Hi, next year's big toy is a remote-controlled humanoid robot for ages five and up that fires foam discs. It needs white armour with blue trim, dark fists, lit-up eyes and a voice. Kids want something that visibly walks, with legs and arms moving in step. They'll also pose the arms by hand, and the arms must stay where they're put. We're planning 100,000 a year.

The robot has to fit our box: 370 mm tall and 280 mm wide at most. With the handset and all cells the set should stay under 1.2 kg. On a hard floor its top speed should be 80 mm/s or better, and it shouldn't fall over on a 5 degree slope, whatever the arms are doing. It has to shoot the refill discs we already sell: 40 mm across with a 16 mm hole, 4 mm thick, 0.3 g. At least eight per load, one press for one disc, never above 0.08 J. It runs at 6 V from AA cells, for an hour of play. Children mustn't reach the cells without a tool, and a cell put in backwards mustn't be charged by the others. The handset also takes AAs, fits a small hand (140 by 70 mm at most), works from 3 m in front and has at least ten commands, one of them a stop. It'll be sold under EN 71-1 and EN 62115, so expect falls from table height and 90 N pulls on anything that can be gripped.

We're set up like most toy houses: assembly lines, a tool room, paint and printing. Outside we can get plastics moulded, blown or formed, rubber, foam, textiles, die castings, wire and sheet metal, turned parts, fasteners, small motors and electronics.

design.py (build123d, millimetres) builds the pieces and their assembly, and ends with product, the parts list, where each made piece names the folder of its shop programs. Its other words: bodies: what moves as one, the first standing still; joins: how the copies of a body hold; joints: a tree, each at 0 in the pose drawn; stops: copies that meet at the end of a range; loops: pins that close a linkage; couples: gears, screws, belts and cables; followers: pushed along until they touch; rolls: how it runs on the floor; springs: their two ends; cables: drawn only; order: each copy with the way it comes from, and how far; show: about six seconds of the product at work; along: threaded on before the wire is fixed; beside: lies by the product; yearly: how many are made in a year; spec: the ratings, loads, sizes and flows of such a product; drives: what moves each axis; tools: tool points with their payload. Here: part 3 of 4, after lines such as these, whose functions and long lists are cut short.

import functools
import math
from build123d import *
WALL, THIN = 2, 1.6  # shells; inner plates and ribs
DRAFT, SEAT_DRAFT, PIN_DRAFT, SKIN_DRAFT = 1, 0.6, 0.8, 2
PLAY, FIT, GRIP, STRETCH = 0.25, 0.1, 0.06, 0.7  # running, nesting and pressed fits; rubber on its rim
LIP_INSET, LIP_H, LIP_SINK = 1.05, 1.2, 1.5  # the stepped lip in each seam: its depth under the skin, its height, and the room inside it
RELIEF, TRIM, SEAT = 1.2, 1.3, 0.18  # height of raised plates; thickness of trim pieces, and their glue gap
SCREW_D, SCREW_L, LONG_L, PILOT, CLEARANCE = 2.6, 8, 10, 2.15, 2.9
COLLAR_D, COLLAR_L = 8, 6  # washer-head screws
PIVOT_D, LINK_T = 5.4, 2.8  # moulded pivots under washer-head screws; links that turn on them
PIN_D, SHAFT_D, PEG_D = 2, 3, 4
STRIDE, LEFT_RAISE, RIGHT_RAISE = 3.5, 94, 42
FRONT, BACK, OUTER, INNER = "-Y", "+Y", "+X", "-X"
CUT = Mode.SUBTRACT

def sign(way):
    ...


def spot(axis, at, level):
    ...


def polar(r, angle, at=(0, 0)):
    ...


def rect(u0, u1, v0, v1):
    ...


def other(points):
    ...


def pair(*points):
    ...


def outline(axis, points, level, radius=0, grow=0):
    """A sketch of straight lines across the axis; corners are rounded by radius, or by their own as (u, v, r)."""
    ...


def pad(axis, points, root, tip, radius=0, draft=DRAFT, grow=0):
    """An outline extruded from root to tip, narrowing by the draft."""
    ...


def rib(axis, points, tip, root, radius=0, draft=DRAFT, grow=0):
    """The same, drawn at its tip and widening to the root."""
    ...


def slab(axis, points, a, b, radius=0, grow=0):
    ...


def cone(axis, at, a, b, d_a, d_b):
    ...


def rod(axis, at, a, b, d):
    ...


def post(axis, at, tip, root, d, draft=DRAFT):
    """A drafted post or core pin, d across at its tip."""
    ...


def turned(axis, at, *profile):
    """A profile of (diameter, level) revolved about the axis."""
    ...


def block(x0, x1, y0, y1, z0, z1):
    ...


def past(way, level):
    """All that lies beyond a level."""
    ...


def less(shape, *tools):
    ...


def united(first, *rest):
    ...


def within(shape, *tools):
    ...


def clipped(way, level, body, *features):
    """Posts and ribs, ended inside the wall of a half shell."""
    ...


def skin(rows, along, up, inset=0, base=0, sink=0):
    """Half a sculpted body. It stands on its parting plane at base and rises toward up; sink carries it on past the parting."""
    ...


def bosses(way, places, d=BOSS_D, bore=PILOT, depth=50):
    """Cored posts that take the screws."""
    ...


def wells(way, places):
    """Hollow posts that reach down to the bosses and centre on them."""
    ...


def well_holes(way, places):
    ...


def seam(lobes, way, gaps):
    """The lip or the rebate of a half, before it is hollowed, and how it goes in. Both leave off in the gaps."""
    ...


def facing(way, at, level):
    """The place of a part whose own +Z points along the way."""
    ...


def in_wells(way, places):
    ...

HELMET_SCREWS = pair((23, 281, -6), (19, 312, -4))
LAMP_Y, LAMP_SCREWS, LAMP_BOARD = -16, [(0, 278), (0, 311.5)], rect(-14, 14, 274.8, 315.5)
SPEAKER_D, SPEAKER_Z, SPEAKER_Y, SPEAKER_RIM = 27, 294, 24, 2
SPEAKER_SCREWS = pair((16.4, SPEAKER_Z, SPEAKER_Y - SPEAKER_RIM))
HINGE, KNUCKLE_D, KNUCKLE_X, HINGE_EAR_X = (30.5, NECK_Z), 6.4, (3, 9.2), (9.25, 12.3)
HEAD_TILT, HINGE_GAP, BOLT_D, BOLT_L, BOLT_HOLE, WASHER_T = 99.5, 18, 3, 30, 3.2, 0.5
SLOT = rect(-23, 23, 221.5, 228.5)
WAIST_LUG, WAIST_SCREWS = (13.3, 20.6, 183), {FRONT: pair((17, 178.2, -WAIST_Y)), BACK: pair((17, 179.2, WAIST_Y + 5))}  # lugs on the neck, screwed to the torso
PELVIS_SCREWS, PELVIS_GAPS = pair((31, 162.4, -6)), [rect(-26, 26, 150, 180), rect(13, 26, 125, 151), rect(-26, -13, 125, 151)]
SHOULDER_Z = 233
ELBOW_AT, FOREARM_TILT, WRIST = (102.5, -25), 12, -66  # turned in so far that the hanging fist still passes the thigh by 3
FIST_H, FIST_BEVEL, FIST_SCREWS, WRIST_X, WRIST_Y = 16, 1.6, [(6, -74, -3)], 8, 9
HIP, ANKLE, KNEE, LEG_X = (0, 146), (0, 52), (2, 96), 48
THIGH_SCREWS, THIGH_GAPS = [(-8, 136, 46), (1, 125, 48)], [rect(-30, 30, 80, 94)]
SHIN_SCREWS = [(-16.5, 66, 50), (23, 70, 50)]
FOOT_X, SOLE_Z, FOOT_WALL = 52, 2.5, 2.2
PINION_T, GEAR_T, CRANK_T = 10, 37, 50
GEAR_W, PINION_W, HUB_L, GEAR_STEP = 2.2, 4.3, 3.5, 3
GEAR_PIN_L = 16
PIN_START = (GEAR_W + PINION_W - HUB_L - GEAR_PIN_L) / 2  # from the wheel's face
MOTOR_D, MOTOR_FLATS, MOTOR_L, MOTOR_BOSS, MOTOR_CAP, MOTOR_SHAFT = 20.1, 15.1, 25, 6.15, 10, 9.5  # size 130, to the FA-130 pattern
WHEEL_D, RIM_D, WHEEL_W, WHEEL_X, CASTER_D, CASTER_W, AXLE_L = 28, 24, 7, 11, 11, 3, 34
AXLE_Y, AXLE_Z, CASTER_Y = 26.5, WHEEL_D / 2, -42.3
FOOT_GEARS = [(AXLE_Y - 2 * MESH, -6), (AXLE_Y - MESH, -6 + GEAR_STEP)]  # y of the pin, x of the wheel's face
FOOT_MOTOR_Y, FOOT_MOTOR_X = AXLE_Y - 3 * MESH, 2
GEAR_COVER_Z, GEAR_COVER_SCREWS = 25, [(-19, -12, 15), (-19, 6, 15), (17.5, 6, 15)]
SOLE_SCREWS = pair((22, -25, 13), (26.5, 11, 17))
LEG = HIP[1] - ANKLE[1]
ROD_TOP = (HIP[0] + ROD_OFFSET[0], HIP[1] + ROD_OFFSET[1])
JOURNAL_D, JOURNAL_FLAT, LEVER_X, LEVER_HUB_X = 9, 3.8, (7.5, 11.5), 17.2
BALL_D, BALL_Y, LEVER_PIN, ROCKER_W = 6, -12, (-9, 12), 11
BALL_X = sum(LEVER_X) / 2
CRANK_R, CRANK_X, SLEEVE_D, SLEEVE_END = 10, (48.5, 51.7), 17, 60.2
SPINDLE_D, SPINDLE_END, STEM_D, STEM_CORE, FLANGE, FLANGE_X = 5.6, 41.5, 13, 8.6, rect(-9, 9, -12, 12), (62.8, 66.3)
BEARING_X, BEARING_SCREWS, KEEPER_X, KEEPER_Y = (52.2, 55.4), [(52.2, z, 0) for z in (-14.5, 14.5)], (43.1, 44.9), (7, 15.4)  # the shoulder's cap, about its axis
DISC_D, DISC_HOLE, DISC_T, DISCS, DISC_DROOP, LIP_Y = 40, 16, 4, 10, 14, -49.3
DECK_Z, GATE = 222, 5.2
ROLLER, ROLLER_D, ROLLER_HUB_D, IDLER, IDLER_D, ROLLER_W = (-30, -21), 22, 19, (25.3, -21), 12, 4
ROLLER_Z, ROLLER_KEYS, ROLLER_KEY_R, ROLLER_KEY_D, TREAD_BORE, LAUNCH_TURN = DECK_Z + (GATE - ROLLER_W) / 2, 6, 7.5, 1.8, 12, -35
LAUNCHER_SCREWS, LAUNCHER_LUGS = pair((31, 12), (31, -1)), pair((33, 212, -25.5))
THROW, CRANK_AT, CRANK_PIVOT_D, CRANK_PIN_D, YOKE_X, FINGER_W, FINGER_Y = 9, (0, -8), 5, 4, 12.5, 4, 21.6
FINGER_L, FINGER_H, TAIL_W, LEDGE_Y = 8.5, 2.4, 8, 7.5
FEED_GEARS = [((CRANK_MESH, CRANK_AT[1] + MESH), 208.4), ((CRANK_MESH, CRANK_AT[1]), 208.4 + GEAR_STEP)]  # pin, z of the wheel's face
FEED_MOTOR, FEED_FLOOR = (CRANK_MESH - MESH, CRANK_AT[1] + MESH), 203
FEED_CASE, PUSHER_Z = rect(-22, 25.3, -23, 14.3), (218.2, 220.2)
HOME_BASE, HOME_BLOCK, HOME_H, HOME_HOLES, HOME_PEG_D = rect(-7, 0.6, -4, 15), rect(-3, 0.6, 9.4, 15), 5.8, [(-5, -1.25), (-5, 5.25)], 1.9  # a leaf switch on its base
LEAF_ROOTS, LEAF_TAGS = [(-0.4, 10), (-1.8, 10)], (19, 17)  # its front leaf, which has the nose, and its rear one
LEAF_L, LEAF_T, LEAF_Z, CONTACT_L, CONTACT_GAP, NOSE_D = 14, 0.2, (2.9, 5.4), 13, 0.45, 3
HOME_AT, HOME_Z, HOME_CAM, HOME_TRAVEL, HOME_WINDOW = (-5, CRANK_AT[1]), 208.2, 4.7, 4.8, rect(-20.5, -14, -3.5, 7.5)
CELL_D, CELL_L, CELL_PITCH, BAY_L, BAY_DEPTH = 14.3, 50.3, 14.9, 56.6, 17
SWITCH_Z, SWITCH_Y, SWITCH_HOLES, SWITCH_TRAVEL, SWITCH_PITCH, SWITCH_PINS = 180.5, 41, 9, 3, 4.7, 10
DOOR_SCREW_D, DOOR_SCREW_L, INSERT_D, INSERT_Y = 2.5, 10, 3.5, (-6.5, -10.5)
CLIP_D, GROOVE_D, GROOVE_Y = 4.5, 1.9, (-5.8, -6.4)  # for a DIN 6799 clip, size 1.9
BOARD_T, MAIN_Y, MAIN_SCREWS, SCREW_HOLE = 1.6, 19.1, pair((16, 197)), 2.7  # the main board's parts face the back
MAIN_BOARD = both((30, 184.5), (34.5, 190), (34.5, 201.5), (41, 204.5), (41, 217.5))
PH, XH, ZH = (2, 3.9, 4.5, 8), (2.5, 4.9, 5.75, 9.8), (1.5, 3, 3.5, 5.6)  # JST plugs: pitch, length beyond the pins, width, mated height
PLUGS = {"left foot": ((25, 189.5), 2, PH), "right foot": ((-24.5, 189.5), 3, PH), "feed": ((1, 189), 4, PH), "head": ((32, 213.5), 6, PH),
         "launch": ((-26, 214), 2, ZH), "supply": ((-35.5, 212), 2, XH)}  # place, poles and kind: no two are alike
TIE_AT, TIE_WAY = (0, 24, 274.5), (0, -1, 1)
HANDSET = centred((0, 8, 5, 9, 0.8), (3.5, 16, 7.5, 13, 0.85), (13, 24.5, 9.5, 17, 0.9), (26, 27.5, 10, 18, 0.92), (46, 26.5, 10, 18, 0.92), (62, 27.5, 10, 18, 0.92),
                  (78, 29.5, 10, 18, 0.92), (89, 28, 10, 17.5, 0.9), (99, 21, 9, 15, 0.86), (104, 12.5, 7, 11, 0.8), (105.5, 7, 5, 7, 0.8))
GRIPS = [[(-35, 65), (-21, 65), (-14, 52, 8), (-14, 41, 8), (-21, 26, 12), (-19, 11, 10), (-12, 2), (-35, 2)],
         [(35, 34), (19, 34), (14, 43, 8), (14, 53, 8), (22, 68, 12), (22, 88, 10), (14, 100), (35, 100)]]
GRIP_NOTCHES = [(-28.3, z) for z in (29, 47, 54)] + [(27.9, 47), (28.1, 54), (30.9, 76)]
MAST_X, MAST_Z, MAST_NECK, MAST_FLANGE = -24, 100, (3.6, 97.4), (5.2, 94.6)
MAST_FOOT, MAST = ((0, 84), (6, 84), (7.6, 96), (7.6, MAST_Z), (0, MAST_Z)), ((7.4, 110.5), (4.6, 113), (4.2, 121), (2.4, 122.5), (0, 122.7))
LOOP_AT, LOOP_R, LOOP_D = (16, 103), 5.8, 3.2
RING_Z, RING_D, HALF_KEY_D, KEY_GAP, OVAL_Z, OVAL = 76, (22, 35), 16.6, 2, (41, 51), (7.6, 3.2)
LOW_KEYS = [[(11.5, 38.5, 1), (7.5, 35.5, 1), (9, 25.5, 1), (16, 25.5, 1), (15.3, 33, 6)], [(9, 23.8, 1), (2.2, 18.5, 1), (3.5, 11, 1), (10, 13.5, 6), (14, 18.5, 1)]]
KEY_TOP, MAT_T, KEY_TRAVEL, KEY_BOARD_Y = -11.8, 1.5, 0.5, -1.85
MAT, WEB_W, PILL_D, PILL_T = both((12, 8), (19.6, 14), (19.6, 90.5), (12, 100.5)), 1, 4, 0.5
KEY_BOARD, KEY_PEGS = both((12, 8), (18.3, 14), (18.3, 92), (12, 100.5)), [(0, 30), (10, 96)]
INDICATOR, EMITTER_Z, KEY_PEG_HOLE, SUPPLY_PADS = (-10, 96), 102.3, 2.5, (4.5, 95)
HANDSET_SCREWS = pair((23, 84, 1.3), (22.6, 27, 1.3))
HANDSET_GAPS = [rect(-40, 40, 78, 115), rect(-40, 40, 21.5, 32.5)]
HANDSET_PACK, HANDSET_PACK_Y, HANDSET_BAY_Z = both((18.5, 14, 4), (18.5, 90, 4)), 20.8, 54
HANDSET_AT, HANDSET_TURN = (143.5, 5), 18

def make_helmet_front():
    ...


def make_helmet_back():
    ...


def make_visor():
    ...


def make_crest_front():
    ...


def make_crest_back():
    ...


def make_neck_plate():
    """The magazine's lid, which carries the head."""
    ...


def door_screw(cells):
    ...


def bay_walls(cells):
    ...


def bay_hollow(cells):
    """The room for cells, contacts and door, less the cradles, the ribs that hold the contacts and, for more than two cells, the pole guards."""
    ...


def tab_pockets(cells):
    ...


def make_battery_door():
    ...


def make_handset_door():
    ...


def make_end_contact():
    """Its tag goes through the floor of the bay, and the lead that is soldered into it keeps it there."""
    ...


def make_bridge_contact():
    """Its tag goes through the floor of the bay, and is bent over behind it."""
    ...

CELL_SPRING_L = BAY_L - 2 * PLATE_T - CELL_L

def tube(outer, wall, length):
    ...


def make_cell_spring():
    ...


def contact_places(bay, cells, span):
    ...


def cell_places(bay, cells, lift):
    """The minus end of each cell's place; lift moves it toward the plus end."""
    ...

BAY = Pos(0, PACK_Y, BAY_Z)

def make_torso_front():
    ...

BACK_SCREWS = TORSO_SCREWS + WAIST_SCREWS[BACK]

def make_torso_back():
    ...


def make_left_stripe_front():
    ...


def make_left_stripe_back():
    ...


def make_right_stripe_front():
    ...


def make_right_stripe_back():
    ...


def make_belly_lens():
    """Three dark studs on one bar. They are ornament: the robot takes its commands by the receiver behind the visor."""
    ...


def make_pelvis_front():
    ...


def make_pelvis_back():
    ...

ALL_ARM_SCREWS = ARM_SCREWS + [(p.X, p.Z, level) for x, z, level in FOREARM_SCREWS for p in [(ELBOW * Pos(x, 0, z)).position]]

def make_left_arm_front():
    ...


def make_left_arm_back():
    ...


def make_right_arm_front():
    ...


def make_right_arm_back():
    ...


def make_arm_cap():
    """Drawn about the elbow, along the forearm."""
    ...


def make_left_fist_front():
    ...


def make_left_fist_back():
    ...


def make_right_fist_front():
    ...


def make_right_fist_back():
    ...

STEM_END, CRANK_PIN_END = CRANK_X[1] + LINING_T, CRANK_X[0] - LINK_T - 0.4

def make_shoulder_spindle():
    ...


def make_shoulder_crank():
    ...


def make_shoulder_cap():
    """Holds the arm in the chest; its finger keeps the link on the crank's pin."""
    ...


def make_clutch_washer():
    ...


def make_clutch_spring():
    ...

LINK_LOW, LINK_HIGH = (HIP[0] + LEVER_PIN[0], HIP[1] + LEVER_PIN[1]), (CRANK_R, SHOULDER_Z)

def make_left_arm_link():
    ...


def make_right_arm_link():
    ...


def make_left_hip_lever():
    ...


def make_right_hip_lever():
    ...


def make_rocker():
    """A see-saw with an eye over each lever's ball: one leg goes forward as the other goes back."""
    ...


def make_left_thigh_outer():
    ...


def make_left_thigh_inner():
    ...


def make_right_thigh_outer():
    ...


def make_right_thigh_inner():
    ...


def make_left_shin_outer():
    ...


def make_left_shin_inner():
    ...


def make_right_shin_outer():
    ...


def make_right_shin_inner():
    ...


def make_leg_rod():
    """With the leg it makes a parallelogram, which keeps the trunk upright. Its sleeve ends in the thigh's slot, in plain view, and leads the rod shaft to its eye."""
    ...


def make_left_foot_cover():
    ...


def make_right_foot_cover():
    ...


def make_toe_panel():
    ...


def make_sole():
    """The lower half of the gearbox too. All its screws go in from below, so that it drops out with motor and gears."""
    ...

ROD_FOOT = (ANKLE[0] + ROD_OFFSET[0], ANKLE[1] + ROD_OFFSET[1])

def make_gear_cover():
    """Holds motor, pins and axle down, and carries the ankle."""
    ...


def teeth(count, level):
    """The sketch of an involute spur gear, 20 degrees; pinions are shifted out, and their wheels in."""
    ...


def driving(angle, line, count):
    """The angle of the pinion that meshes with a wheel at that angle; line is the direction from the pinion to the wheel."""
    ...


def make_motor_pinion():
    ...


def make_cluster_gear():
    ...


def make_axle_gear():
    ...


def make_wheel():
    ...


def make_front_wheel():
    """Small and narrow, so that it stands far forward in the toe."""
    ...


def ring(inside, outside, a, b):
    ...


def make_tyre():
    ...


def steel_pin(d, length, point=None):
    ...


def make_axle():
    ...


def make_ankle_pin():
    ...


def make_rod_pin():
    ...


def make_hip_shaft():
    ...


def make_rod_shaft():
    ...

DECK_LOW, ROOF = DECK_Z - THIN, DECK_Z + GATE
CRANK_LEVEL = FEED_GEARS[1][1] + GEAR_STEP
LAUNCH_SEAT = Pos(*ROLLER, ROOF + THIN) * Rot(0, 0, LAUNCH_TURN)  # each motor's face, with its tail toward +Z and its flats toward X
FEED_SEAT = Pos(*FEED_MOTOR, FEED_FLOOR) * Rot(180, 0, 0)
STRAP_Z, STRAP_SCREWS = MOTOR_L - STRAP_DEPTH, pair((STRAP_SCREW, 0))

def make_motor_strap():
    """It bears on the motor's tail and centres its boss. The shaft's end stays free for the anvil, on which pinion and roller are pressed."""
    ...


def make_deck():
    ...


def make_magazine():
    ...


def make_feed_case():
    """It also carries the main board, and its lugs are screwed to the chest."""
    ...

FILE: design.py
def make_feed_crank():
    """Its pin stands on +Y: the pusher is home, and the cam on the hub presses the switch at which the controller stops the motor."""
    top = PUSHER_Z[0] - CRANK_LEVEL - FIT
    with BuildPart() as crank:
        extrude(teeth(CRANK_T, 0), GEAR_STEP, dir=(0, 0, 1))
        add([rod("Z", (0, 0), GEAR_STEP, top, 2 * THROW + CRANK_PIN_D + 0.8), post("Z", (0, 0), -HUB_L, 0, CRANK_PIVOT_D + 2.6)])
        add(post("Z", (2.4 - HOME_CAM, 0), -HUB_L, 0, 4.8, SEAT_DRAFT))
        add(rod("Z", (0, THROW), top, PUSHER_Z[1] - CRANK_LEVEL, CRANK_PIN_D))
        add([rod("Z", (0, 0), -HUB_L, top, CRANK_PIVOT_D + 0.2), turned("Z", (0, 0), (8, top), (8.2, top - 1.8), (13, top - 1.8), (13.2, top))], mode=CUT)
    return crank.part


def finger_core():
    return rib("Z", rect(-0.7, 0.7, FINGER_Y + 1.5, FINGER_Y + FINGER_L - 1.5), DECK_Z + FINGER_H - 1.5, PUSHER_Z[0])


def make_pusher():
    """A Scotch yoke. Its finger shoves the lowest disc forward. The next one drops on the finger's flat top, which is too long to enter its hole, and lifts nothing on its way back.
    At home the finger stands behind the bore, so that this disc falls in front of it."""
    y = CRANK_AT[1] + THROW
    with BuildPart() as pusher:
        with BuildSketch(Plane.XY.offset(PUSHER_Z[0])):
            with Locations((0, y)):
                RectangleRounded(2 * YOKE_X, 11, 1)
            with Locations((0, y)):
                Rectangle(TAIL_W, FINGER_Y + FINGER_L - y, align=(Align.CENTER, Align.MIN))
                SlotOverall(2 * THROW + CRANK_PIN_D + 0.5, CRANK_PIN_D + PLAY, mode=CUT)
        extrude(amount=PUSHER_Z[1] - PUSHER_Z[0])
        add(pad("Z", rect(-FINGER_W / 2, FINGER_W / 2, FINGER_Y, FINGER_Y + FINGER_L), PUSHER_Z[1], DECK_Z + FINGER_H))
        add(finger_core(), mode=CUT)
    return pusher.part


def spool(d, width, bore, hub):
    with BuildPart() as wheel_:
        add(turned("Z", (0, 0), (bore, 0), (d, 0), (d - FIT, width), (d - 2.8, width), (d - 3, THIN), (hub + 0.2, THIN), (hub, width), (bore, width)))
    return wheel_.part


def make_roller():
    """The tread is moulded round its rim and through its holes, so that no speed can lift it off."""
    with BuildPart() as hub:
        with BuildSketch(Plane.XY.offset((ROLLER_W - THIN) / 2)):
            Circle(ROLLER_HUB_D / 2)
            with PolarLocations(ROLLER_KEY_R, ROLLER_KEYS):
                Circle(ROLLER_KEY_D / 2, mode=CUT)
        extrude(amount=THIN)
        add(rod("Z", (0, 0), 0, ROLLER_W, 5))
        add(rod("Z", (0, 0), 0, ROLLER_W, PIN_D - GRIP), mode=CUT)
    return hub.part


def make_idler():
    return spool(IDLER_D, GATE - 0.6, PEG_D + PLAY, 6.4)


def tread():
    return ring(TREAD_BORE, ROLLER_D, 0, ROLLER_W)


def make_roller_tyre():
    """Rubber of 60 Shore A."""
    with BuildPart() as tyre:
        add(tread())
        add(make_roller(), mode=CUT)
    return tyre.part


def make_disc():
    return tube(DISC_D, (DISC_D - DISC_HOLE) / 2, DISC_T)


# ================================================================ handset
def handset_body(way, inset=0, sink=0):
    pack = [rib("Y", HANDSET_PACK, HANDSET_PACK_Y - inset, 0, 0, SKIN_DRAFT, -inset)] if way == BACK else []
    return united(skin(HANDSET, "Z", way, inset, 0, sink), *pack)


def handset_lobes(way, inset):
    return [skin(HANDSET, "Z", way, inset)]


HANDSET_BAY = Pos(0, HANDSET_PACK_Y, HANDSET_BAY_Z) * Rot(0, 90, 0)


def keys(a, b, grow=0):
    """The twelve keys, between two levels."""
    centre, gap = (0, RING_Z), KEY_GAP - grow
    across = block(-30, 30, a, b, RING_Z - gap, RING_Z + gap)
    quarters = less(rod("Y", centre, a, b, RING_D[1] + 2 * grow), rod("Y", centre, a, b, RING_D[0] - 2 * grow), across, block(-gap, gap, a, b, 0, 120))
    ovals = [Solid.extrude(Face(Wire([Edge.make_ellipse(OVAL[0] + grow, OVAL[1] + grow, Plane((0, a, z), x_dir=(1, 0, 0), z_dir=(0, 1, 0)))])), (0, b - a, 0)) for z in OVAL_Z]
    low = [slab("Y", shape, a, b, 0, grow) for key in LOW_KEYS for shape in (key, other(key))]
    return [*quarters.solids(), *less(rod("Y", centre, a, b, HALF_KEY_D + 2 * grow), across).solids(), *ovals, *low]


KEY_PLACES = [polar(sum(RING_D) / 4, a, (0, RING_Z)) for a in (45, 135, 225, 315)] + [(0, RING_Z + 5), (0, RING_Z - 5)] + [(0, z) for z in OVAL_Z] + pair((12, 31), (7.5, 17.5))


def handset_notches():
    """Seats for the emitter and the mast."""
    (neck, shoulder), (flange, end) = ((d + 2 * FIT, z) for d, z in (MAST_NECK, MAST_FLANGE))
    return [turned("Z", (0, 0), (0, EMITTER_Z - 0.1), (6, EMITTER_Z - 0.1), (6, EMITTER_Z + 1.1), (5.2, EMITTER_Z + 1.1), (5.2, 110), (0, 110)),
            turned("Z", (MAST_X, 0), (0, end - FIT), (flange, end - FIT), (flange, shoulder + FIT), (neck, shoulder + FIT), (neck, MAST_Z + 1), (0, MAST_Z + 1))]


def handset_half(way):
    s = sign(way)
    beads = [Solid.make_sphere(LOOP_D / 2 + 0.35, Plane(spot("Y", polar(LOOP_R, a, LOOP_AT), 0), z_dir=(0, 1, 0))) for a in range(-10, 170, 25)]
    loop = Solid.make_torus(LOOP_R, LOOP_D / 2, Plane(spot("Y", LOOP_AT, 0), z_dir=(0, 1, 0)))
    ornaments = [less(shape, past(BACK if way == FRONT else FRONT, 0)) for shape in (turned("Z", (MAST_X, 0), *MAST_FOOT), united(loop, *beads))]
    with BuildPart() as half:
        add(handset_body(way))
        add(less(united(*within(skin(HANDSET, "Z", way, -RELIEF), *(pad("Y", grip, 0, 25 * s) for grip in GRIPS))), *(post("Y", p, 0, 25 * s, 3.4, 3) for p in GRIP_NOTCHES)))
        add(ornaments)
        add(**seam(handset_lobes, way, HANDSET_GAPS))
        add(handset_body(way, WALL, LIP_SINK), mode=CUT)
        add(handset_notches(), mode=CUT)
    return half.part


def key_windows():
    return keys(-5, -15, 0.25) + [rod("Y", INDICATOR, -5, -15, 3.2)]


def make_handset_front():
    mat = KEY_BOARD_Y - MAT_T
    props = [post("Y", p, mat, -15, 2.4) for p in pair((14, 57), (14, 44), (16.3, 90), (16, 14.5))]
    pegs = [united(post("Y", p, mat, -15, 3.8), rod("Y", p, mat, 0, KEY_PEG_HOLE - FIT)) for p in KEY_PEGS]
    with BuildPart() as front:
        add(handset_half(FRONT))
        add(clipped(FRONT, 0, handset_body(FRONT, WALL / 2, 1), *bosses(FRONT, HANDSET_SCREWS), *props, *pegs))
        add(key_windows(), mode=CUT)
    return front.part


def handset_windows():
    return [HANDSET_BAY * s for s in bay_hollow(2)]


def make_handset_back():
    floor = HANDSET_PACK_Y - BAY_DEPTH - THIN
    with BuildPart() as back:
        add(handset_half(BACK))
        add(clipped(BACK, 0, handset_body(BACK, WALL / 2, 1), *wells(BACK, HANDSET_SCREWS)))
        add([HANDSET_BAY * s for s in bay_walls(2)])
        add([rod("Y", p, KEY_BOARD_Y + BOARD_T, floor + 0.5, 2.6) for p in pair((14, 27), (14, 52), (14, 77))])  # props behind the board
        add([HANDSET_BAY * s for s in tab_pockets(2)], mode=CUT)
        add(handset_windows() + well_holes(BACK, HANDSET_SCREWS), mode=CUT)
    return back.part


def make_key_mat():
    """Each key hangs in a thin web over its pads."""
    with BuildPart() as mat:
        extrude(outline("Y", MAT, KEY_BOARD_Y, 2), MAT_T, dir=(0, -1, 0))
        add(keys(KEY_BOARD_Y - MAT_T, KEY_TOP))
        fillet(mat.edges().group_by(Axis.Y)[0], 0.6)
        add(keys(KEY_BOARD_Y, KEY_BOARD_Y - KEY_TRAVEL - PILL_T, WEB_W), mode=CUT)
        add([rod("Y", p, 0, -4, KEY_PEG_HOLE) for p in KEY_PEGS] + [rod("Y", INDICATOR, 0, -4, 4.4)], mode=CUT)
    return mat.part


PILLS = [facing(FRONT, p, KEY_BOARD_Y - KEY_TRAVEL) for p in KEY_PLACES]


def make_key_pill():
    """Carbon-filled."""
    with BuildPart() as pill:
        with BuildSketch():
            Circle(PILL_D / 2)
        extrude(amount=PILL_T)
    return pill.part


def make_mast():
    """Soft, so that it neither snaps nor pokes. The halves of the handset close round its neck."""
    (neck, shoulder), (flange, end) = MAST_NECK, MAST_FLANGE
    with BuildPart() as mast:
        add(turned("Z", (0, 0), (0, end), (flange, end), (flange, shoulder), (neck, shoulder), (neck, MAST_Z + FIT), (7.5, MAST_Z + FIT), *MAST))
    return mast.part


# ================================================================ boards: each lies on z = 0, and its y is the robot's z
def board(shape, holes):
    with BuildPart() as bare:
        extrude(outline("Z", shape, 0), BOARD_T, dir=(0, 0, 1))
        add([rod("Z", p, 0, BOARD_T, d) for p, d in holes], mode=CUT)
    return bare.part

def make_main_board():
    """Its parts face the robot's back."""
    return board(MAIN_BOARD, [(p, SCREW_HOLE) for p in MAIN_SCREWS])


def make_lamp_board():
    return board(LAMP_BOARD, [(p, SCREW_HOLE) for p in LAMP_SCREWS])


def make_key_board():
    """Its parts face the handset's back."""
    return board(KEY_BOARD, [(p, KEY_PEG_HOLE) for p in other(KEY_PEGS)])


# ================================================================ bought parts
def tapping_screw(d, length, head, height):
    with BuildPart() as screw:
        add(turned("Z", (0, 0), (0, -length), (0.2 * d, -length), (d, 0.8 * d - length), (d, 0), (head, 0), (head, 0.58 * height), (0.67 * head, height), (0, height)))
        add([block(-a, a, -b, b, height / 2, height) for a, b in ((0.25 * head, 0.3), (0.3, 0.25 * head))], mode=CUT)
    return screw.part


def make_screw():
    return tapping_screw(SCREW_D, SCREW_L, 4.9, 2.16)


def make_long_screw():
    return tapping_screw(SCREW_D, LONG_L, 4.9, 2.16)


def make_switch_screw():
    return tapping_screw(2.2, 6.5, 4.2, 1.83)


def make_washer_head_screw():
    with BuildPart() as screw:
        add([tapping_screw(SCREW_D, COLLAR_L, 4.9, 2.16), rod("Z", (0, 0), 0, 0.6, COLLAR_D)])
    return screw.part


def make_door_screw():
    """Captive: a clip in its groove keeps it in the door. Undone, it slides back 4.2, clear of the insert."""
    (start, end), d, tip = GROOVE_Y, DOOR_SCREW_D, -DOOR_SCREW_L
    with BuildPart() as screw:
        add(turned("Z", (0, 0), (0, tip), (d - 0.6, tip), (d, tip + 0.3), (d, end), (GROOVE_D, end), (GROOVE_D, start), (d, start), (d, 0), (5, 0), (5, 0.9), (2.9, 2.1), (0, 2.1)))
        add([block(-a, a, -b, b, 1, 2.1) for a, b in ((1.25, 0.3), (0.3, 1.25))], mode=CUT)
    return screw.part


def make_door_clip():
    with BuildPart() as clip:
        add(tube(CLIP_D, (CLIP_D - GROOVE_D) / 2, WASHER_T))
        add(block(0, CLIP_D, -0.78, 0.78, 0, WASHER_T), mode=CUT)
    return clip.part


def make_door_insert():
    with BuildPart() as insert:
        add(rod("Z", (0, 0), 0, INSERT_Y[1] - INSERT_Y[0], INSERT_D))
        add(rod("Z", (0, 0), 0, INSERT_Y[1] - INSERT_Y[0], DOOR_SCREW_D), mode=CUT)
    return insert.part


def make_wave_washer():
    return tube(7, (7 - BOLT_HOLE) / 2, WASHER_T)


def make_hinge_bolt():
    with BuildPart() as bolt:
        add(turned("Z", (0, 0), (0, -BOLT_L), (2.3, -BOLT_L), (BOLT_D, 0.36 - BOLT_L), (BOLT_D, 0), (5.6, 0), (5.6, 1.1), (3.2, 2.4), (0, 2.4)))
        add([block(-a, a, -b, b, 1.2, 2.4) for a, b in ((1.4, 0.3), (0.3, 1.4))], mode=CUT)
    return bolt.part


def make_lock_nut():
    with BuildPart() as nut:
        with BuildSketch():
            RegularPolygon(5.5 / 2, 6, major_radius=False)
        extrude(amount=2.4)
        add(cone("Z", (0, 0), 2.4, 4, 5.2, 4.4))
        add(rod("Z", (0, 0), 0, 4, BOLT_D), mode=CUT)
    return nut.part


def make_cable_tie():
    """Drawn tight round the head's leads, so that they can't be pulled out through their slot."""
    with BuildPart() as tie:
        add([rod("Z", (0, 0), -1.25, 1.25, 4.2), block(1.3, 5.3, -2, 2, -2.2, 2.2)])
        add(rod("Z", (0, 0), -1.25, 1.25, 2.2), mode=CUT)
    return tie.part


def dowel(d, length):
    return Compound([Pos(0, 0, length / 2) * steel_pin(d, length).solid()])


def make_motor():
    with BuildPart() as case:
        with BuildSketch():
            Circle(MOTOR_D / 2)
            Rectangle(MOTOR_D, MOTOR_FLATS, mode=Mode.INTERSECT)
        extrude(amount=-MOTOR_L)
        add([rod("Z", (0, 0), 0, 1.6, MOTOR_BOSS), rod("Z", (0, 0), -MOTOR_L - 2, -MOTOR_L, MOTOR_CAP)])
        add([rod("Z", (0, 0), -MOTOR_L - 2, 1.6, PIN_D + FIT), rod("Z", (0, 0), -19.1, -2.9, 13)], mode=CUT)
    return case.part


def make_armature():
    with BuildPart() as armature:
        add([rod("Z", (0, 0), -MOTOR_L - 2, MOTOR_SHAFT, PIN_D), rod("Z", (0, 0), -19, -3, 12.4)])
    return armature.part


def make_cell():
    with BuildPart() as cell:
        add(turned("Z", (0, 0), (0, 0), (13.5, 0), (CELL_D, 0.5), (CELL_D, 48.6), (13.5, 49.1), (5.1, 49.1), (5.1, CELL_L), (0, CELL_L)))
    return cell.part


def make_speaker():
    with BuildPart() as speaker:
        add(turned("Z", (0, 0), (0, 1), (23, 0.3), (23, 0), (SPEAKER_D, 0), (SPEAKER_D, SPEAKER_RIM), (23, SPEAKER_RIM), (16, 3.5), (14, 5.5), (0, 5.5)))
    return speaker.part


def make_switch_body():
    with BuildPart() as body:
        add([block(-11.5, 11.5, -3.3, 3.3, -0.5, 0), block(-6.35, 6.35, -3.3, 3.3, -6.4, 0)])
        add([block(x - 0.4, x + 0.4, -1, 1, -SWITCH_PINS, -6.4) for x in (-SWITCH_PITCH, 0, SWITCH_PITCH)])
        add([block(-3, 3, -1.55, 1.55, -1, 0), block(-4.05, 4.05, -2.05, 2.05, -3.05, -0.95), *(rod("Z", p, -1, 0, 2.3) for p in pair((SWITCH_HOLES, 0)))], mode=CUT)
    return body.part


def make_switch_slider():
    with BuildPart() as slider:
        add([block(-1.5, 1.5, -1.5, 1.5, -1, 10), block(-2.5, 2.5, -2, 2, -3, -1)])
    return slider.part


def leaf(root, bend, *features):
    """A contact leaf, bent away from the cam by so many degrees."""
    return Pos(*root) * Rot(0, 0, -bend) * united(block(-LEAF_T / 2, LEAF_T / 2, -LEAF_L, 0, *LEAF_Z), *features)


def make_home_switch():
    """The cam stands on +X. Once the leaves have met, both give way to it."""
    (x, y), rear, middle = *LEAF_ROOTS, sum(LEAF_Z) / 2
    contact = rod("X", (-CONTACT_L, middle), 0, x - rear[0] - LEAF_T / 2 - CONTACT_GAP - 0.02, 1.2)
    with BuildPart() as body:
        add([slab("Z", HOME_BASE, 0, 2.2), slab("Z", HOME_BLOCK, 0, HOME_H), block(x + LEAF_T / 2, HOME_BLOCK[1][0], y - 3.5, y, 0, HOME_H)])  # the last is the front leaf's rest
        add(leaf(rear, HOME_TRAVEL - math.degrees(CONTACT_GAP / CONTACT_L), contact))
        add([block(u - LEAF_T / 2, u + LEAF_T / 2, v, tag + 0.8, middle - 0.9, middle + 0.9) for (u, v), tag in zip(LEAF_ROOTS, LEAF_TAGS)])
        add([rod("Z", (x, y), LEAF_Z[0] - 0.05, LEAF_Z[1] + 0.05, 0.9), block(x - 0.25, x + LEAF_T / 2, y - 1, y, LEAF_Z[0] - 0.05, LEAF_Z[1] + 0.05)], mode=CUT)
        add([rod("Z", p, 0, HOME_H, 2) for p in HOME_HOLES], mode=CUT)
    return body.part


def make_home_plunger():
    """The front leaf with its nose, drawn pressed in."""
    nose = less(rod("Z", (0, -LEAF_ROOTS[0][1]), *LEAF_Z, NOSE_D), past(INNER, 0))
    with BuildPart() as plunger:
        add(leaf(LEAF_ROOTS[0], HOME_TRAVEL, nose, rod("Z", (0, 0), *LEAF_Z, 0.8)))
    return plunger.part


def housing(poles, kind, z0, z1, grow=0):
    """The outline of a JST housing, with the key that lets its plug in one way only."""
    pitch, ends, width, _ = kind
    a, b = ((poles - 1) * pitch + ends) / 2 + grow, width / 2 + grow
    return [block(-a, a, -b, b, z0, z1), *([block(-0.5, 0.5, -width / 2, -b, z0, z1)] if grow < 0 else [])]


def socket(name):
    _, poles, kind = PLUGS[name]
    with BuildPart() as header:
        add(housing(poles, kind, 0, kind[-1] - 2))
        add(housing(poles, kind, 1.5, kind[-1], -0.45), mode=CUT)
        with GridLocations(kind[0], 0, poles, 1):
            Hole(0.5)  # for its pins
    return header.part


def plug(name):
    _, poles, kind = PLUGS[name]
    with BuildPart() as body:
        add([*housing(poles, kind, 1.5, kind[-1] - 2, -0.45), *housing(poles, kind, kind[-1] - 2, kind[-1])])
        with Locations((0, 0, kind[-1])), GridLocations(kind[0], 0, poles, 1):
            Hole(0.5)  # for the leads and their contacts
    return body.part


def make_emitter():
    with BuildPart() as led:
        add([rod("Z", (0, 0), 0, 1, 5.8), rod("Z", (0, 0), 1, 6.1, 5), block(-1.5, 1.5, -0.25, 0.25, -4, 0)])
        with Locations((0, 0, 6.1)):
            Sphere(2.5)
    return led.part


def make_indicator():
    with BuildPart() as led:
        add([rod("Z", (0, 0), 0, 1, 3.8), rod("Z", (0, 0), 1, 3.7, 3), block(-1.5, 1.5, -0.25, 0.25, -2.9, 0)])
        with Locations((0, 0, 3.7)):
            Sphere(1.5)
    return led.part


# ================================================================ places; side is 1 on the left and -1 on the right
SIDES = {"left": 1, "right": -1}
TRUNK = Pos(0, 0, -LEG * (1 - math.cos(math.radians(STRIDE))))  # it sinks a little in mid-stride
SHOULDERS = TRUNK * Pos(0, 0, SHOULDER_Z)
REMOTE = Pos(*HANDSET_AT, 0) * Rot(0, 0, HANDSET_TURN)
RAISE = {1: LEFT_RAISE, -1: RIGHT_RAISE}


def about(at, angle):
    return Pos(0, *at) * Rot(angle, 0, 0) * Pos(0, -at[0], -at[1])


def bearing(a, b):
    return math.degrees(math.atan2(b[1] - a[1], b[0] - a[0]))


def lever_pin(side):
    return polar(math.hypot(*LEVER_PIN), bearing((0, 0), LEVER_PIN) + side * STRIDE, HIP)


def crank_angle(side):
    link, centre = math.dist(LINK_LOW, LINK_HIGH), (0, SHOULDER_Z)
    span = math.dist(centre, lever_pin(side))
    return bearing(centre, lever_pin(side)) + math.degrees(math.acos((span ** 2 + CRANK_R ** 2 - link ** 2) / (2 * span * CRANK_R)))


def crank_pin(side):
    return polar(CRANK_R, crank_angle(side), (0, SHOULDER_Z))


def leg(side):
    return TRUNK * about(HIP, side * STRIDE)


def foot(side):
    return Pos(side * FOOT_X, side * LEG * math.sin(math.radians(STRIDE)), 0)


def arm(side):
    return SHOULDERS * Rot(-RAISE[side], 0, 0)


def forearm(side):
    return arm(side) * Pos(side * ELBOW_AT[0], 0, ELBOW_AT[1]) * Rot(0, side * FOREARM_TILT, 0)


def link(side):
    return TRUNK * Pos(0, *lever_pin(side)) * Rot(bearing(lever_pin(side), crank_pin(side)) - bearing(LINK_LOW, LINK_HIGH), 0, 0) * Pos(0, -LINK_LOW[0], -LINK_LOW[1])


def inward(side, at, x):
    return facing(INNER if side > 0 else OUTER, at, side * x)


def foot_gear(side, y, x, angle):
    return foot(side) * Pos(x, y, AXLE_Z) * Rot(0, 90, 0) * Rot(0, 0, angle)


def foot_motor(side):
    return foot(side) * Pos(FOOT_MOTOR_X, FOOT_MOTOR_Y, AXLE_Z) * Rot(0, -90, 0)


def wheels(y, z):
    return [foot(side) * facing(way, (y, z), sign(way) * WHEEL_X) for side in (1, -1) for way in (OUTER, INNER)]


def upright(at, z, angle=0):
    return TRUNK * Pos(*at, z) * Rot(0, 0, angle)


FOOT_PHASE = [driving(driving(0, 90, GEAR_T), 90, GEAR_T), driving(0, 90, GEAR_T)]
FEED_PHASE = [driving(driving(0, 180, CRANK_T), -90, GEAR_T), driving(0, 180, CRANK_T)]
ROCKER_TILT = math.degrees(math.atan2(-BALL_Y * math.sin(math.radians(STRIDE)), BALL_X))
LAUNCH_MOTOR, FEED_MOTOR_AT = (TRUNK * seat * Rot(180, 0, 90) for seat in (LAUNCH_SEAT, FEED_SEAT))
LEAVING = TRUNK * Pos(0, LIP_Y, SLOT[0][1]) * Rot(DISC_DROOP, 0, 0) * Pos(0, -12, 0)
MAIN, HOME = TRUNK * facing(BACK, (0, 0), MAIN_Y - BOARD_T) * Rot(0, 0, 180), upright(HOME_AT, HOME_Z)
ON_MAIN = {name: MAIN * Pos(-x, z, BOARD_T) for name, ((x, z), _, _) in PLUGS.items()}
SWITCH = TRUNK * facing(BACK, (0, SWITCH_Z), SWITCH_Y)
BAYS = ((TRUNK * BAY, 4), (REMOTE * HANDSET_BAY, 2))

# Every screw, by the joint that it closes
SCREWS = {"helmet": [TRUNK * p for p in in_wells(BACK, HELMET_SCREWS)],
          "lamp board": [TRUNK * facing(BACK, p, LAMP_Y + BOARD_T) for p in LAMP_SCREWS],
          "torso": [TRUNK * p for p in in_wells(BACK, BACK_SCREWS)],
          "waist": [TRUNK * facing(BACK, p, p[2] + WALL) for p in WAIST_SCREWS[FRONT]],
          "launcher": [TRUNK * facing(BACK, p, p[2] + WALL) for p in LAUNCHER_LUGS],
          **{name: [TRUNK * seat * Pos(*p, STRAP_Z + THIN) for p in STRAP_SCREWS] for name, seat in (("launch motor", LAUNCH_SEAT), ("feed motor", FEED_SEAT))},
          "pelvis": [TRUNK * p for p in in_wells(BACK, PELVIS_SCREWS)],
          "main board": [TRUNK * facing(BACK, p, MAIN_Y) for p in MAIN_SCREWS],
          "handset": [REMOTE * p for p in in_wells(BACK, HANDSET_SCREWS)]}
COLLARS = {"speaker": [TRUNK * facing(FRONT, p, p[2]) for p in SPEAKER_SCREWS],
           "rocker": [TRUNK * facing(BACK, (0, HIP[1]), BALL_Y + LINK_T / 2 + 0.2)]}
DOOR_SCREWS = [bay * facing(BACK, door_screw(cells), 0) for bay, cells in BAYS]
for name, side in SIDES.items():
    SCREWS |= {f"{name} arm": [arm(side) * p for p in in_wells(BACK, [(side * x, z, y) for x, z, y in ALL_ARM_SCREWS])],
               f"{name} fist": [forearm(side) * p for p in in_wells(BACK, [(side * x, z, y) for x, z, y in FIST_SCREWS])],
               f"{name} shoulder": [SHOULDERS * p for p in in_wells(BACK, [(side * x, z, y) for x, z, y in BEARING_SCREWS])],
               f"{name} thigh": [leg(side) * inward(side, p, p[2] - THIN) for p in THIGH_SCREWS],
               f"{name} shin": [leg(side) * inward(side, p, p[2] - THIN) for p in SHIN_SCREWS],
               f"{name} gears": [foot(side) * p for p in in_wells("-Z", GEAR_COVER_SCREWS)],
               f"{name} sole": [foot(side) * p for p in in_wells("-Z", SOLE_SCREWS)]}
    COLLARS |= {f"{name} clutch": [arm(side) * inward(side, (0, 0), SPINDLE_END)],
                f"{name} lever": [TRUNK * inward(-side, lever_pin(side), -LEVER_X[1] - LINK_T - 0.4)]}

if __name__ == "__main__":
    screw, collar_screw, switch_screw, disc = make_screw(), make_washer_head_screw(), make_switch_screw(), make_disc()
    cap, spindle_, crank, clutch_spring, leg_rod = make_arm_cap(), make_shoulder_spindle(), make_shoulder_crank(), make_clutch_spring(), make_leg_rod()
    toe_panel, sole, gear_cover, axle, axle_gear = make_toe_panel(), make_sole(), make_gear_cover(), make_axle(), make_axle_gear()
    motor, armature, pinion, cluster = make_motor(), make_armature(), make_motor_pinion(), make_cluster_gear()
    drive_wheel, tyre, front_wheel, gear_pin = make_wheel(), make_tyre(), make_front_wheel(), dowel(PIN_D, GEAR_PIN_L)
    shoulder_cap, strap, captive_screw, clip, insert = make_shoulder_cap(), make_motor_strap(), make_door_screw(), make_door_clip(), make_door_insert()
    cell, cell_spring, end_contact, bridge_contact = make_cell(), make_cell_spring(), make_end_contact(), make_bridge_contact()
    rod_pin, long_screw, pill, clutch_washer = make_rod_pin(), make_long_screw(), make_key_pill(), make_clutch_washer()
    sides = (1, -1)
    assembly = Compound(children=[
        TRUNK * make_torso_front(),  # Torso front-1
        TRUNK * make_torso_back(),  # Torso back-1
        TRUNK * make_left_stripe_front(),  # Left stripe front-1
        TRUNK * make_left_stripe_back(),  # Left stripe back-1
        TRUNK * make_right_stripe_front(),  # Right stripe front-1
        TRUNK * make_right_stripe_back(),  # Right stripe back-1
        TRUNK * make_belly_lens(),  # Belly lens-1
        TRUNK * make_pelvis_front(),  # Pelvis front-1
        TRUNK * make_pelvis_back(),  # Pelvis back-1
        TRUNK * make_helmet_front(),  # Helmet front-1
        TRUNK * make_helmet_back(),  # Helmet back-1
        TRUNK * make_visor(),  # Visor-1
        TRUNK * make_crest_front(),  # Crest front-1
        TRUNK * make_crest_back(),  # Crest back-1
        TRUNK * make_neck_plate(),  # Neck plate-1
        TRUNK * facing(OUTER, HINGE, HINGE_EAR_X[1]) * make_wave_washer(),  # Wave washer-1
        TRUNK * facing(OUTER, HINGE, HINGE_EAR_X[1] + WASHER_T) * make_hinge_bolt(),  # Hinge bolt-1
        TRUNK * facing(INNER, HINGE, -HINGE_EAR_X[1]) * make_lock_nut(),  # Lock nut-1
        TRUNK * Location(Plane(TIE_AT, x_dir=(1, 0, 0), z_dir=TIE_WAY)) * make_cable_tie(),  # Cable tie-1
        TRUNK * facing(FRONT, (0, 0), LAMP_Y + BOARD_T) * make_lamp_board(),  # Lamp board-1
        TRUNK * facing(FRONT, (0, SPEAKER_Z), SPEAKER_Y) * make_speaker(),  # Speaker-1
        arm(1) * make_left_arm_front(),  # Left arm front-1
        arm(1) * make_left_arm_back(),  # Left arm back-1
        arm(-1) * make_right_arm_front(),  # Right arm front-1
        arm(-1) * make_right_arm_back(),  # Right arm back-1
        forearm(1) * make_left_fist_front(),  # Left fist front-1
        forearm(1) * make_left_fist_back(),  # Left fist back-1
        forearm(-1) * make_right_fist_front(),  # Right fist front-1
        forearm(-1) * make_right_fist_back(),  # Right fist back-1
        *[forearm(s) * Rot(0, 0, 90 - 90 * s) * cap for s in sides],  # Arm cap
        *[arm(s) * Rot(0, 0, 90 - 90 * s) * spindle_ for s in sides],  # Shoulder spindle
        *[SHOULDERS * Rot(crank_angle(s), 0, 0) * Rot(0, 90 - 90 * s, 0) * crank for s in sides],  # Shoulder crank
        *[arm(s) * inward(s, (0, 0), CRANK_X[0]) * clutch_spring for s in sides],  # Clutch spring
        *[arm(s) * inward(s, (0, 0), STEM_END) * clutch_washer for s in sides],  # Clutch washer
        *[SHOULDERS * Rot(0, 90 - 90 * s, 0) * shoulder_cap for s in sides],  # Shoulder cap
        link(1) * make_left_arm_link(),  # Left arm link-1
        link(-1) * make_right_arm_link(),  # Right arm link-1
        leg(1) * make_left_hip_lever(),  # Left hip lever-1
        leg(-1) * make_right_hip_lever(),  # Right hip lever-1
        TRUNK * facing(BACK, (0, HIP[1]), BALL_Y - LINK_T / 2) * Rot(0, 0, ROCKER_TILT) * make_rocker(),  # Rocker-1
        TRUNK * facing(OUTER, HIP, 0) * make_hip_shaft(),  # Hip shaft-1
        TRUNK * facing(OUTER, ROD_TOP, 0) * make_rod_shaft(),  # Rod shaft-1
        leg(1) * make_left_thigh_outer(),  # Left thigh outer-1
        leg(1) * make_left_thigh_inner(),  # Left thigh inner-1
        leg(1) * make_left_shin_outer(),  # Left shin outer-1
        leg(1) * make_left_shin_inner(),  # Left shin inner-1
        leg(-1) * make_right_thigh_outer(),  # Right thigh outer-1
        leg(-1) * make_right_thigh_inner(),  # Right thigh inner-1
        leg(-1) * make_right_shin_outer(),  # Right shin outer-1
        leg(-1) * make_right_shin_inner(),  # Right shin inner-1
        *[TRUNK * Pos(s * FOOT_X, *ROD_TOP) * Rot(s * STRIDE, 0, 0) * Rot(0, 0, 90 - 90 * s) * leg_rod for s in sides],  # Leg rod
        *[leg(s) * inward(s, ANKLE, FOOT_X) * make_ankle_pin() for s in sides],  # Ankle pin
        *[foot(s) * facing(OUTER, ROD_FOOT, 0) * rod_pin for s in sides],  # Rod pin
        foot(1) * make_left_foot_cover(),  # Left foot cover-1
        foot(-1) * make_right_foot_cover(),  # Right foot cover-1
        *[foot(s) * toe_panel for s in sides],  # Toe panel
        *[foot(s) * sole for s in sides],  # Sole
        *[foot(s) * gear_cover for s in sides],  # Gear cover
        *[place * motor for place in (foot_motor(1), foot_motor(-1), FEED_MOTOR_AT)],  # Motor
        *[place * armature for place in (foot_motor(1), foot_motor(-1), FEED_MOTOR_AT)],  # Armature
        *[foot_gear(s, FOOT_MOTOR_Y, FOOT_GEARS[0][1] - 1, driving(FOOT_PHASE[0], 90, GEAR_T)) * pinion for s in sides],  # Motor pinion
        upright(FEED_MOTOR, FEED_GEARS[0][1] - 1, driving(FEED_PHASE[0], 0, GEAR_T)) * pinion,  # Motor pinion-3
        *[foot_gear(s, y, x, angle) * cluster for s in sides for (y, x), angle in zip(FOOT_GEARS, FOOT_PHASE)],  # Cluster gear
        *[upright(at, z, angle) * cluster for (at, z), angle in zip(FEED_GEARS, FEED_PHASE)],  # Cluster gear
        *[foot_gear(s, y, x + PIN_START, 0) * gear_pin for s in sides for y, x in FOOT_GEARS],  # Gear pin
        *[upright(at, z + PIN_START) * gear_pin for at, z in FEED_GEARS],  # Gear pin
        *[foot_gear(s, AXLE_Y, FOOT_GEARS[1][1] + GEAR_STEP, 0) * axle_gear for s in sides],  # Axle gear
        *[foot(s) * facing(OUTER, at, 0) * axle for at in ((AXLE_Y, AXLE_Z), (CASTER_Y, CASTER_D / 2)) for s in sides],  # Axle
        *[place * drive_wheel for place in wheels(AXLE_Y, AXLE_Z)],  # Wheel
        *[place * tyre for place in wheels(AXLE_Y, AXLE_Z)],  # Tyre
        *[place * front_wheel for place in wheels(CASTER_Y, CASTER_D / 2)],  # Front wheel
        TRUNK * make_deck(),  # Deck-1
        TRUNK * make_magazine(),  # Magazine-1
        TRUNK * make_feed_case(),  # Feed case-1
        upright(CRANK_AT, CRANK_LEVEL) * make_feed_crank(),  # Feed crank-1
        TRUNK * make_pusher(),  # Pusher-1
        HOME * make_home_switch(),  # Home switch-1
        HOME * make_home_plunger(),  # Home plunger-1
        *[TRUNK * seat * strap for seat in (LAUNCH_SEAT, FEED_SEAT)],  # Motor strap
        LAUNCH_MOTOR * motor,  # Launch motor-1
        LAUNCH_MOTOR * armature,  # Launch armature-1
        upright(ROLLER, ROLLER_Z) * make_roller(),  # Roller-1
        upright(ROLLER, ROLLER_Z) * make_roller_tyre(),  # Roller tyre-1
        upright(IDLER, DECK_Z + 0.2) * make_idler(),  # Idler-1
        *[TRUNK * facing("-Z", p, DECK_LOW - THIN) * long_screw for p in LAUNCHER_SCREWS],  # Long screw
        *[upright((0, 0), DECK_Z + k * DISC_T) * disc for k in range(DISCS)],  # Disc
        LEAVING * disc,  # Disc
        MAIN * make_main_board(),  # Main board-1
        ON_MAIN["left foot"] * socket("left foot"),  # Socket-1
        ON_MAIN["left foot"] * plug("left foot"),  # Plug-1
        ON_MAIN["right foot"] * socket("right foot"),  # Right foot socket-1
        ON_MAIN["right foot"] * plug("right foot"),  # Right foot plug-1
        ON_MAIN["feed"] * socket("feed"),  # Feed socket-1
        ON_MAIN["feed"] * plug("feed"),  # Feed plug-1
        ON_MAIN["head"] * socket("head"),  # Head socket-1
        ON_MAIN["head"] * plug("head"),  # Head plug-1
        ON_MAIN["launch"] * socket("launch"),  # Launch socket-1
        ON_MAIN["launch"] * plug("launch"),  # Launch plug-1
        ON_MAIN["supply"] * socket("supply"),  # Supply socket-1
        ON_MAIN["supply"] * plug("supply"),  # Supply plug-1
        SWITCH * make_switch_body(),  # Switch-1
        SWITCH * Pos(SWITCH_TRAVEL / 2, 0, 0) * make_switch_slider(),  # Switch slider-1
        *[SWITCH * facing("-Z", p, -0.5) * switch_screw for p in pair((SWITCH_HOLES, 0))],  # Switch screw
        BAYS[0][0] * make_battery_door(),  # Battery door-1
        *[place * captive_screw for place in DOOR_SCREWS],  # Door screw
        *[place * Pos(0, 0, (sum(GROOVE_Y) - WASHER_T) / 2) * clip for place in DOOR_SCREWS],  # Door clip
        *[place * Pos(0, 0, INSERT_Y[0]) * insert for place in DOOR_SCREWS],  # Door insert
        *[place * end_contact for bay, n in BAYS for place in contact_places(bay, n, 1)],  # End contact
        *[place * bridge_contact for bay, n in BAYS for place in contact_places(bay, n, 2)],  # Bridge contact
        *[place * cell_spring for bay, n in BAYS for place in cell_places(bay, n, 0)],  # Cell spring
        *[place * cell for bay, n in BAYS for place in cell_places(bay, n, CELL_SPRING_L)],  # Cell
        REMOTE * make_handset_front(),  # Handset front-1
        REMOTE * make_handset_back(),  # Handset back-1
        BAYS[1][0] * make_handset_door(),  # Handset door-1
        REMOTE * Pos(MAST_X, 0, 0) * make_mast(),  # Mast-1
        REMOTE * make_key_mat(),  # Key mat-1
        *[REMOTE * place * pill for place in PILLS],  # Key pill
        REMOTE * facing(BACK, (0, 0), KEY_BOARD_Y) * Rot(0, 0, 180) * make_key_board(),  # Key board-1
        REMOTE * Pos(0, 0, EMITTER_Z) * make_emitter(),  # Emitter-1
        REMOTE * facing(FRONT, INDICATOR, KEY_BOARD_Y - 2.9) * make_indicator(),  # Indicator-1
        *[place * screw for places in SCREWS.values() for place in places],  # Screw
        *[place * collar_screw for places in COLLARS.values() for place in places],  # Washer-head screw
    ])


# ================================================================ the product
WHITE, BLUE, DARK, BLACK, NATURAL = "#f4f4f6 plastic", "#1048b0 plastic", "#24222c plastic", "#151515 plastic", "#ece8da plastic"
TINTED, PLATED = "clear #1070d8 plastic", "nickel steel"


def handed(*names):
    return [f"{side} {name}" for side in ("Left", "Right") for name in names]


def made(material, finish, *names):
    return {name: {"folder": name.lower().replace(" ", "_"), "material": material, "finish": finish} for name in names}


def copies(name, *numbers):
    return [f"{name}-{n}" for n in numbers]


def ones(*names):
    return [f"{name}-1" for name in names]


def of_joints(name, table, joints):
    owners = [joint for joint, places in table.items() for _ in places]
    return [f"{name}-{k}" for k, owner in enumerate(owners, 1) if owner in joints]


def screws(*joints):
    return of_joints("Screw", SCREWS, joints)


def collars(*joints):
    return of_joints("Washer-head screw", COLLARS, joints)


def point(place, *xyz):
    return [round(c, 3) for c in (place * Pos(*xyz)).position]


def heading(place, *xyz):
    return [round(c, 5) for c in (place * Pos(*xyz)).position - place.position]


def hinge(name, on, moves, at, axis, **more):
    return {"name": name, "type": "hinge", "on": on, "moves": moves, "at": at, "axis": axis, **more}


def meshes(follows, drive, count, pinion_copy, wheel_copy):
    return {"follows": follows, "drive": drive, "ratio": -count / PINION_T, "between": [pinion_copy, wheel_copy]}


def put(names, way=None, travel=30, **more):
    return {"put": [names] if isinstance(names, str) else names, **({"from": way, "travel": travel} if way else {}), **more}


def group(name, first, *steps):
    return {"group": name, "steps": [put(first), *steps]}


def lead(d, colour, *runs):
    """A cable through runs of (body, its place, points); it is straight where it passes through a plug."""
    stops = [(body, Vector(point(place, *p))) for body, place, points in runs for p in points]
    ways = [(stops[min(k + 1, len(stops) - 1)][1] - stops[max(k - 1, 0)][1]).normalized() for k in range(len(stops))]
    for end, next_to in ((0, 1), (-1, -2)):
        if abs(ways[end].Y) > 0.999:
            ways[next_to] = ways[end]
    return {"d": d, "finish": f"{colour} plastic", "through": [[body, [round(c, 2) for c in p], [round(c, 3) for c in way]] for (body, p), way in zip(stops, ways)]}


def twin(apart, *runs, ends=((), ())):
    """A red and a black lead side by side, each with its own end in the trunk."""
    return [lead(LEAD_D, colour, *((body, place * Pos(*(s * c for c in apart)), points) for body, place, points in runs), ("trunk", TRUNK, end))
            for colour, s, end in zip(("red", "black"), (0.5, -0.5), ends)]


def to_plug(name, pin, from_below=False):
    """Through one pole of a plug to the main board; a lead from below comes round the board's edge first."""
    (x, z), poles, (pitch, _, _, height) = PLUGS[name]
    x, top, r = x - (pin - (poles + 1) / 2) * pitch, MAIN_Y + height, 3.3
    bow = [(x, MAIN_Y + 2, z - 2 * r), *((x, *polar(r, a, (top, z - r))) for a in (-110, -60, -10, 40))]
    return bow * from_below + [(x, top, z), (x, MAIN_Y, z)]


X, Y, Z, MINUS_X, MINUS_Y, MINUS_Z = [1, 0, 0], [0, 1, 0], [0, 0, 1], [-1, 0, 0], [0, -1, 0], [0, 0, -1]
LEAD_D, CORE_D, FLIGHT = 0.9, 0.7, 150
GEAR_MOTOR, FAST_MOTOR = (f"DC motor 130, 6 V, {rating} A stalled, suppressed, knurled shaft" for rating in ("4800 rpm, 0.46", "11500 rpm, 0.8"))
SLIDE_SWITCH, LEAF_SWITCH = "panel slide switch, one pole, 4 A at 30 V DC", "miniature leaf switch, normally open, 0.1 A at 16 V DC"
FIRED = f"Disc-{DISCS + 1}"
SERIES, AMPS = {PH: "PH", XH: "XH", ZH: "ZH"}, {PH: 2, XH: 3, ZH: 1}
SOCKETS, PLUG_COPIES = (ones(*(part.title() if name == "left foot" else f"{name} {part}".capitalize() for name in PLUGS)) for part in ("socket", "plug"))

pieces = {
    **made("ABS", WHITE, "Torso front", "Torso back", "Battery door", "Pelvis front", "Pelvis back", "Helmet front", "Helmet back", "Neck plate", "Sole", "Gear cover",
           *handed("arm front", "arm back", "thigh outer", "thigh inner", "shin outer", "shin inner", "foot cover", "hip lever"), "Leg rod", "Deck", "Magazine", "Feed case",
           "Shoulder cap", "Motor strap"),
    **made("ABS", BLUE, "Crest front", "Crest back", *handed("stripe front", "stripe back"), "Toe panel"),
    **made("ABS", DARK, *handed("fist front", "fist back")),
    **made("ABS", BLACK, "Handset front", "Handset back", "Handset door"),
    **made("PC", TINTED, "Visor", "Arm cap"),
    **made("PC", BLACK, "Belly lens"),
    **made("acetal (POM)", NATURAL, "Motor pinion", "Cluster gear", "Axle gear", "Feed crank", "Shoulder crank", "Wheel", "Front wheel", "Idler"),
    **made("PA6", NATURAL, "Pusher", "Rocker", "Roller", "Shoulder spindle", *handed("arm link")),
    **made("rubber", "black rubber", "Tyre", "Roller tyre", "Clutch washer"),
    **made("TPE", BLACK, "Mast"),
    **made("silicone", WHITE, "Key mat"),
    **made("silicone", "black rubber", "Key pill"),  # a carbon-filled, conducting grade
    **made("foam", "#f0384c plastic", "Disc"),
    **made("cold-heading steel C10C", PLATED, "Axle", "Ankle pin", "Rod pin"),
    **made("steel DC01", PLATED, "End contact"),

    "Bridge contact": {"folder": "bridge_contact", "material": "steel DC01", "finish": PLATED, "set": True},
    **made("spring steel", PLATED, "Cell spring", "Clutch spring", "Hip shaft", "Rod shaft"),
    **made("FR4", "#1c6b3a plastic", "Main board", "Lamp board", "Key board"),
    "Screw": {"bought": f"TAPPING {SCREW_D}x{SCREW_L}"},
    "Long screw": {"bought": f"TAPPING {SCREW_D}x{LONG_L}"},
    "Switch screw": {"bought": "TAPPING 2.2x6.5"},
    "Washer-head screw": {"bought": f"washer-head tapping screw {SCREW_D} x {COLLAR_L}", "material": "steel", "finish": "zinc steel", "grams": 0.6,
                          "threads": [{"male": True, "d": SCREW_D, "pitch": -0.9, "from": [0, 0, 0], "to": [0, 0, -COLLAR_L]}]},
    "Door screw": {"bought": f"captive pan-head screw M{DOOR_SCREW_D} x {DOOR_SCREW_L}", "material": "steel", "finish": "zinc steel", "grams": 0.5,
                   "threads": [{"male": True, "d": DOOR_SCREW_D, "pitch": 0.45, "from": [0, 0, GROOVE_Y[1]], "to": [0, 0, -DOOR_SCREW_L]}]},
    "Door clip": {"bought": f"DIN6799 {GROOVE_D}"},
    "Door insert": {"bought": f"INSERT M{DOOR_SCREW_D}x{INSERT_Y[0] - INSERT_Y[1]:g}"},
    "Hinge bolt": {"bought": f"ISO7045 M{BOLT_D}x{BOLT_L}"},
    "Wave washer": {"bought": f"DIN137 M{BOLT_D}"},
    "Lock nut": {"bought": f"ISO10511 M{BOLT_D}"},
    "Cable tie": {"bought": "cable tie 2.5 wide, cut short", "material": "PA6", "finish": NATURAL, "grams": 0.1},
    "Gear pin": {"bought": f"ISO2338 {PIN_D}x{GEAR_PIN_L}"},
    "Motor": {"bought": GEAR_MOTOR, "material": "steel", "finish": "zinc steel", "grams": 17},
    "Armature": {"bought": GEAR_MOTOR, "material": "steel", "finish": "steel", "grams": 7},
    "Launch motor": {"bought": FAST_MOTOR, "material": "steel", "finish": "zinc steel", "grams": 13},
    "Launch armature": {"bought": FAST_MOTOR, "material": "steel", "finish": "steel", "grams": 5},
    "Speaker": {"bought": "speaker 27 mm, 8 ohm, 0.25 W", "material": "steel", "finish": "zinc steel", "grams": 6},
    "Switch": {"bought": SLIDE_SWITCH, "material": "steel", "finish": "zinc steel", "grams": 1},
    "Switch slider": {"bought": SLIDE_SWITCH, "material": "PA6", "finish": BLACK, "grams": 0.2},
    "Home switch": {"bought": LEAF_SWITCH, "material": "PA6", "finish": BLACK, "grams": 0.45},
    "Home plunger": {"bought": LEAF_SWITCH, "material": "PA6", "finish": NATURAL, "grams": 0.05},
    **{copy[:-2]: {"bought": f"JST {SERIES[kind]} {part}, {poles} poles, {AMPS[kind]} A", "material": "PA6", "finish": NATURAL, "grams": round(0.06 * poles + 0.05, 2)}
       for part, names in (("socket", SOCKETS), ("plug", PLUG_COPIES)) for copy, (_, poles, kind) in zip(names, PLUGS.values())},
    "Emitter": {"bought": "infrared LED 5 mm, 940 nm", "material": "acrylic", "finish": "clear", "grams": 0.3},
    "Indicator": {"bought": "red LED 3 mm", "material": "acrylic", "finish": "#a01018 plastic", "grams": 0.15},
    "Cell": {"bought": "CELL AA", "grams": 23},
}

PILL_COPIES = copies("Key pill", *range(1, len(PILLS) + 1))
FEED = ["feed armature", "first feed gear", "second feed gear", "feed crank"]
bodies = {"trunk": ones("Torso front", "Torso back"),
          "head": [*ones("Helmet front", "Helmet back", "Visor", "Crest front", "Crest back", "Neck plate", "Lamp board", "Speaker", "Cable tie"),
                   *screws("helmet", "lamp board"), *collars("speaker")],
          "rocker": ["Rocker-1"], "launch roller": ones("Launch armature", "Roller", "Roller tyre"), "idler": ["Idler-1"], "pusher": ["Pusher-1"],
          **dict(zip(FEED, (["Armature-3", "Motor pinion-3"], ["Cluster gear-5"], ["Cluster gear-6"], ["Feed crank-1"]))),
          "home plunger": ["Home plunger-1"], "switch": ["Switch slider-1"], "disc": [FIRED], "next disc": ["Disc-1"]}
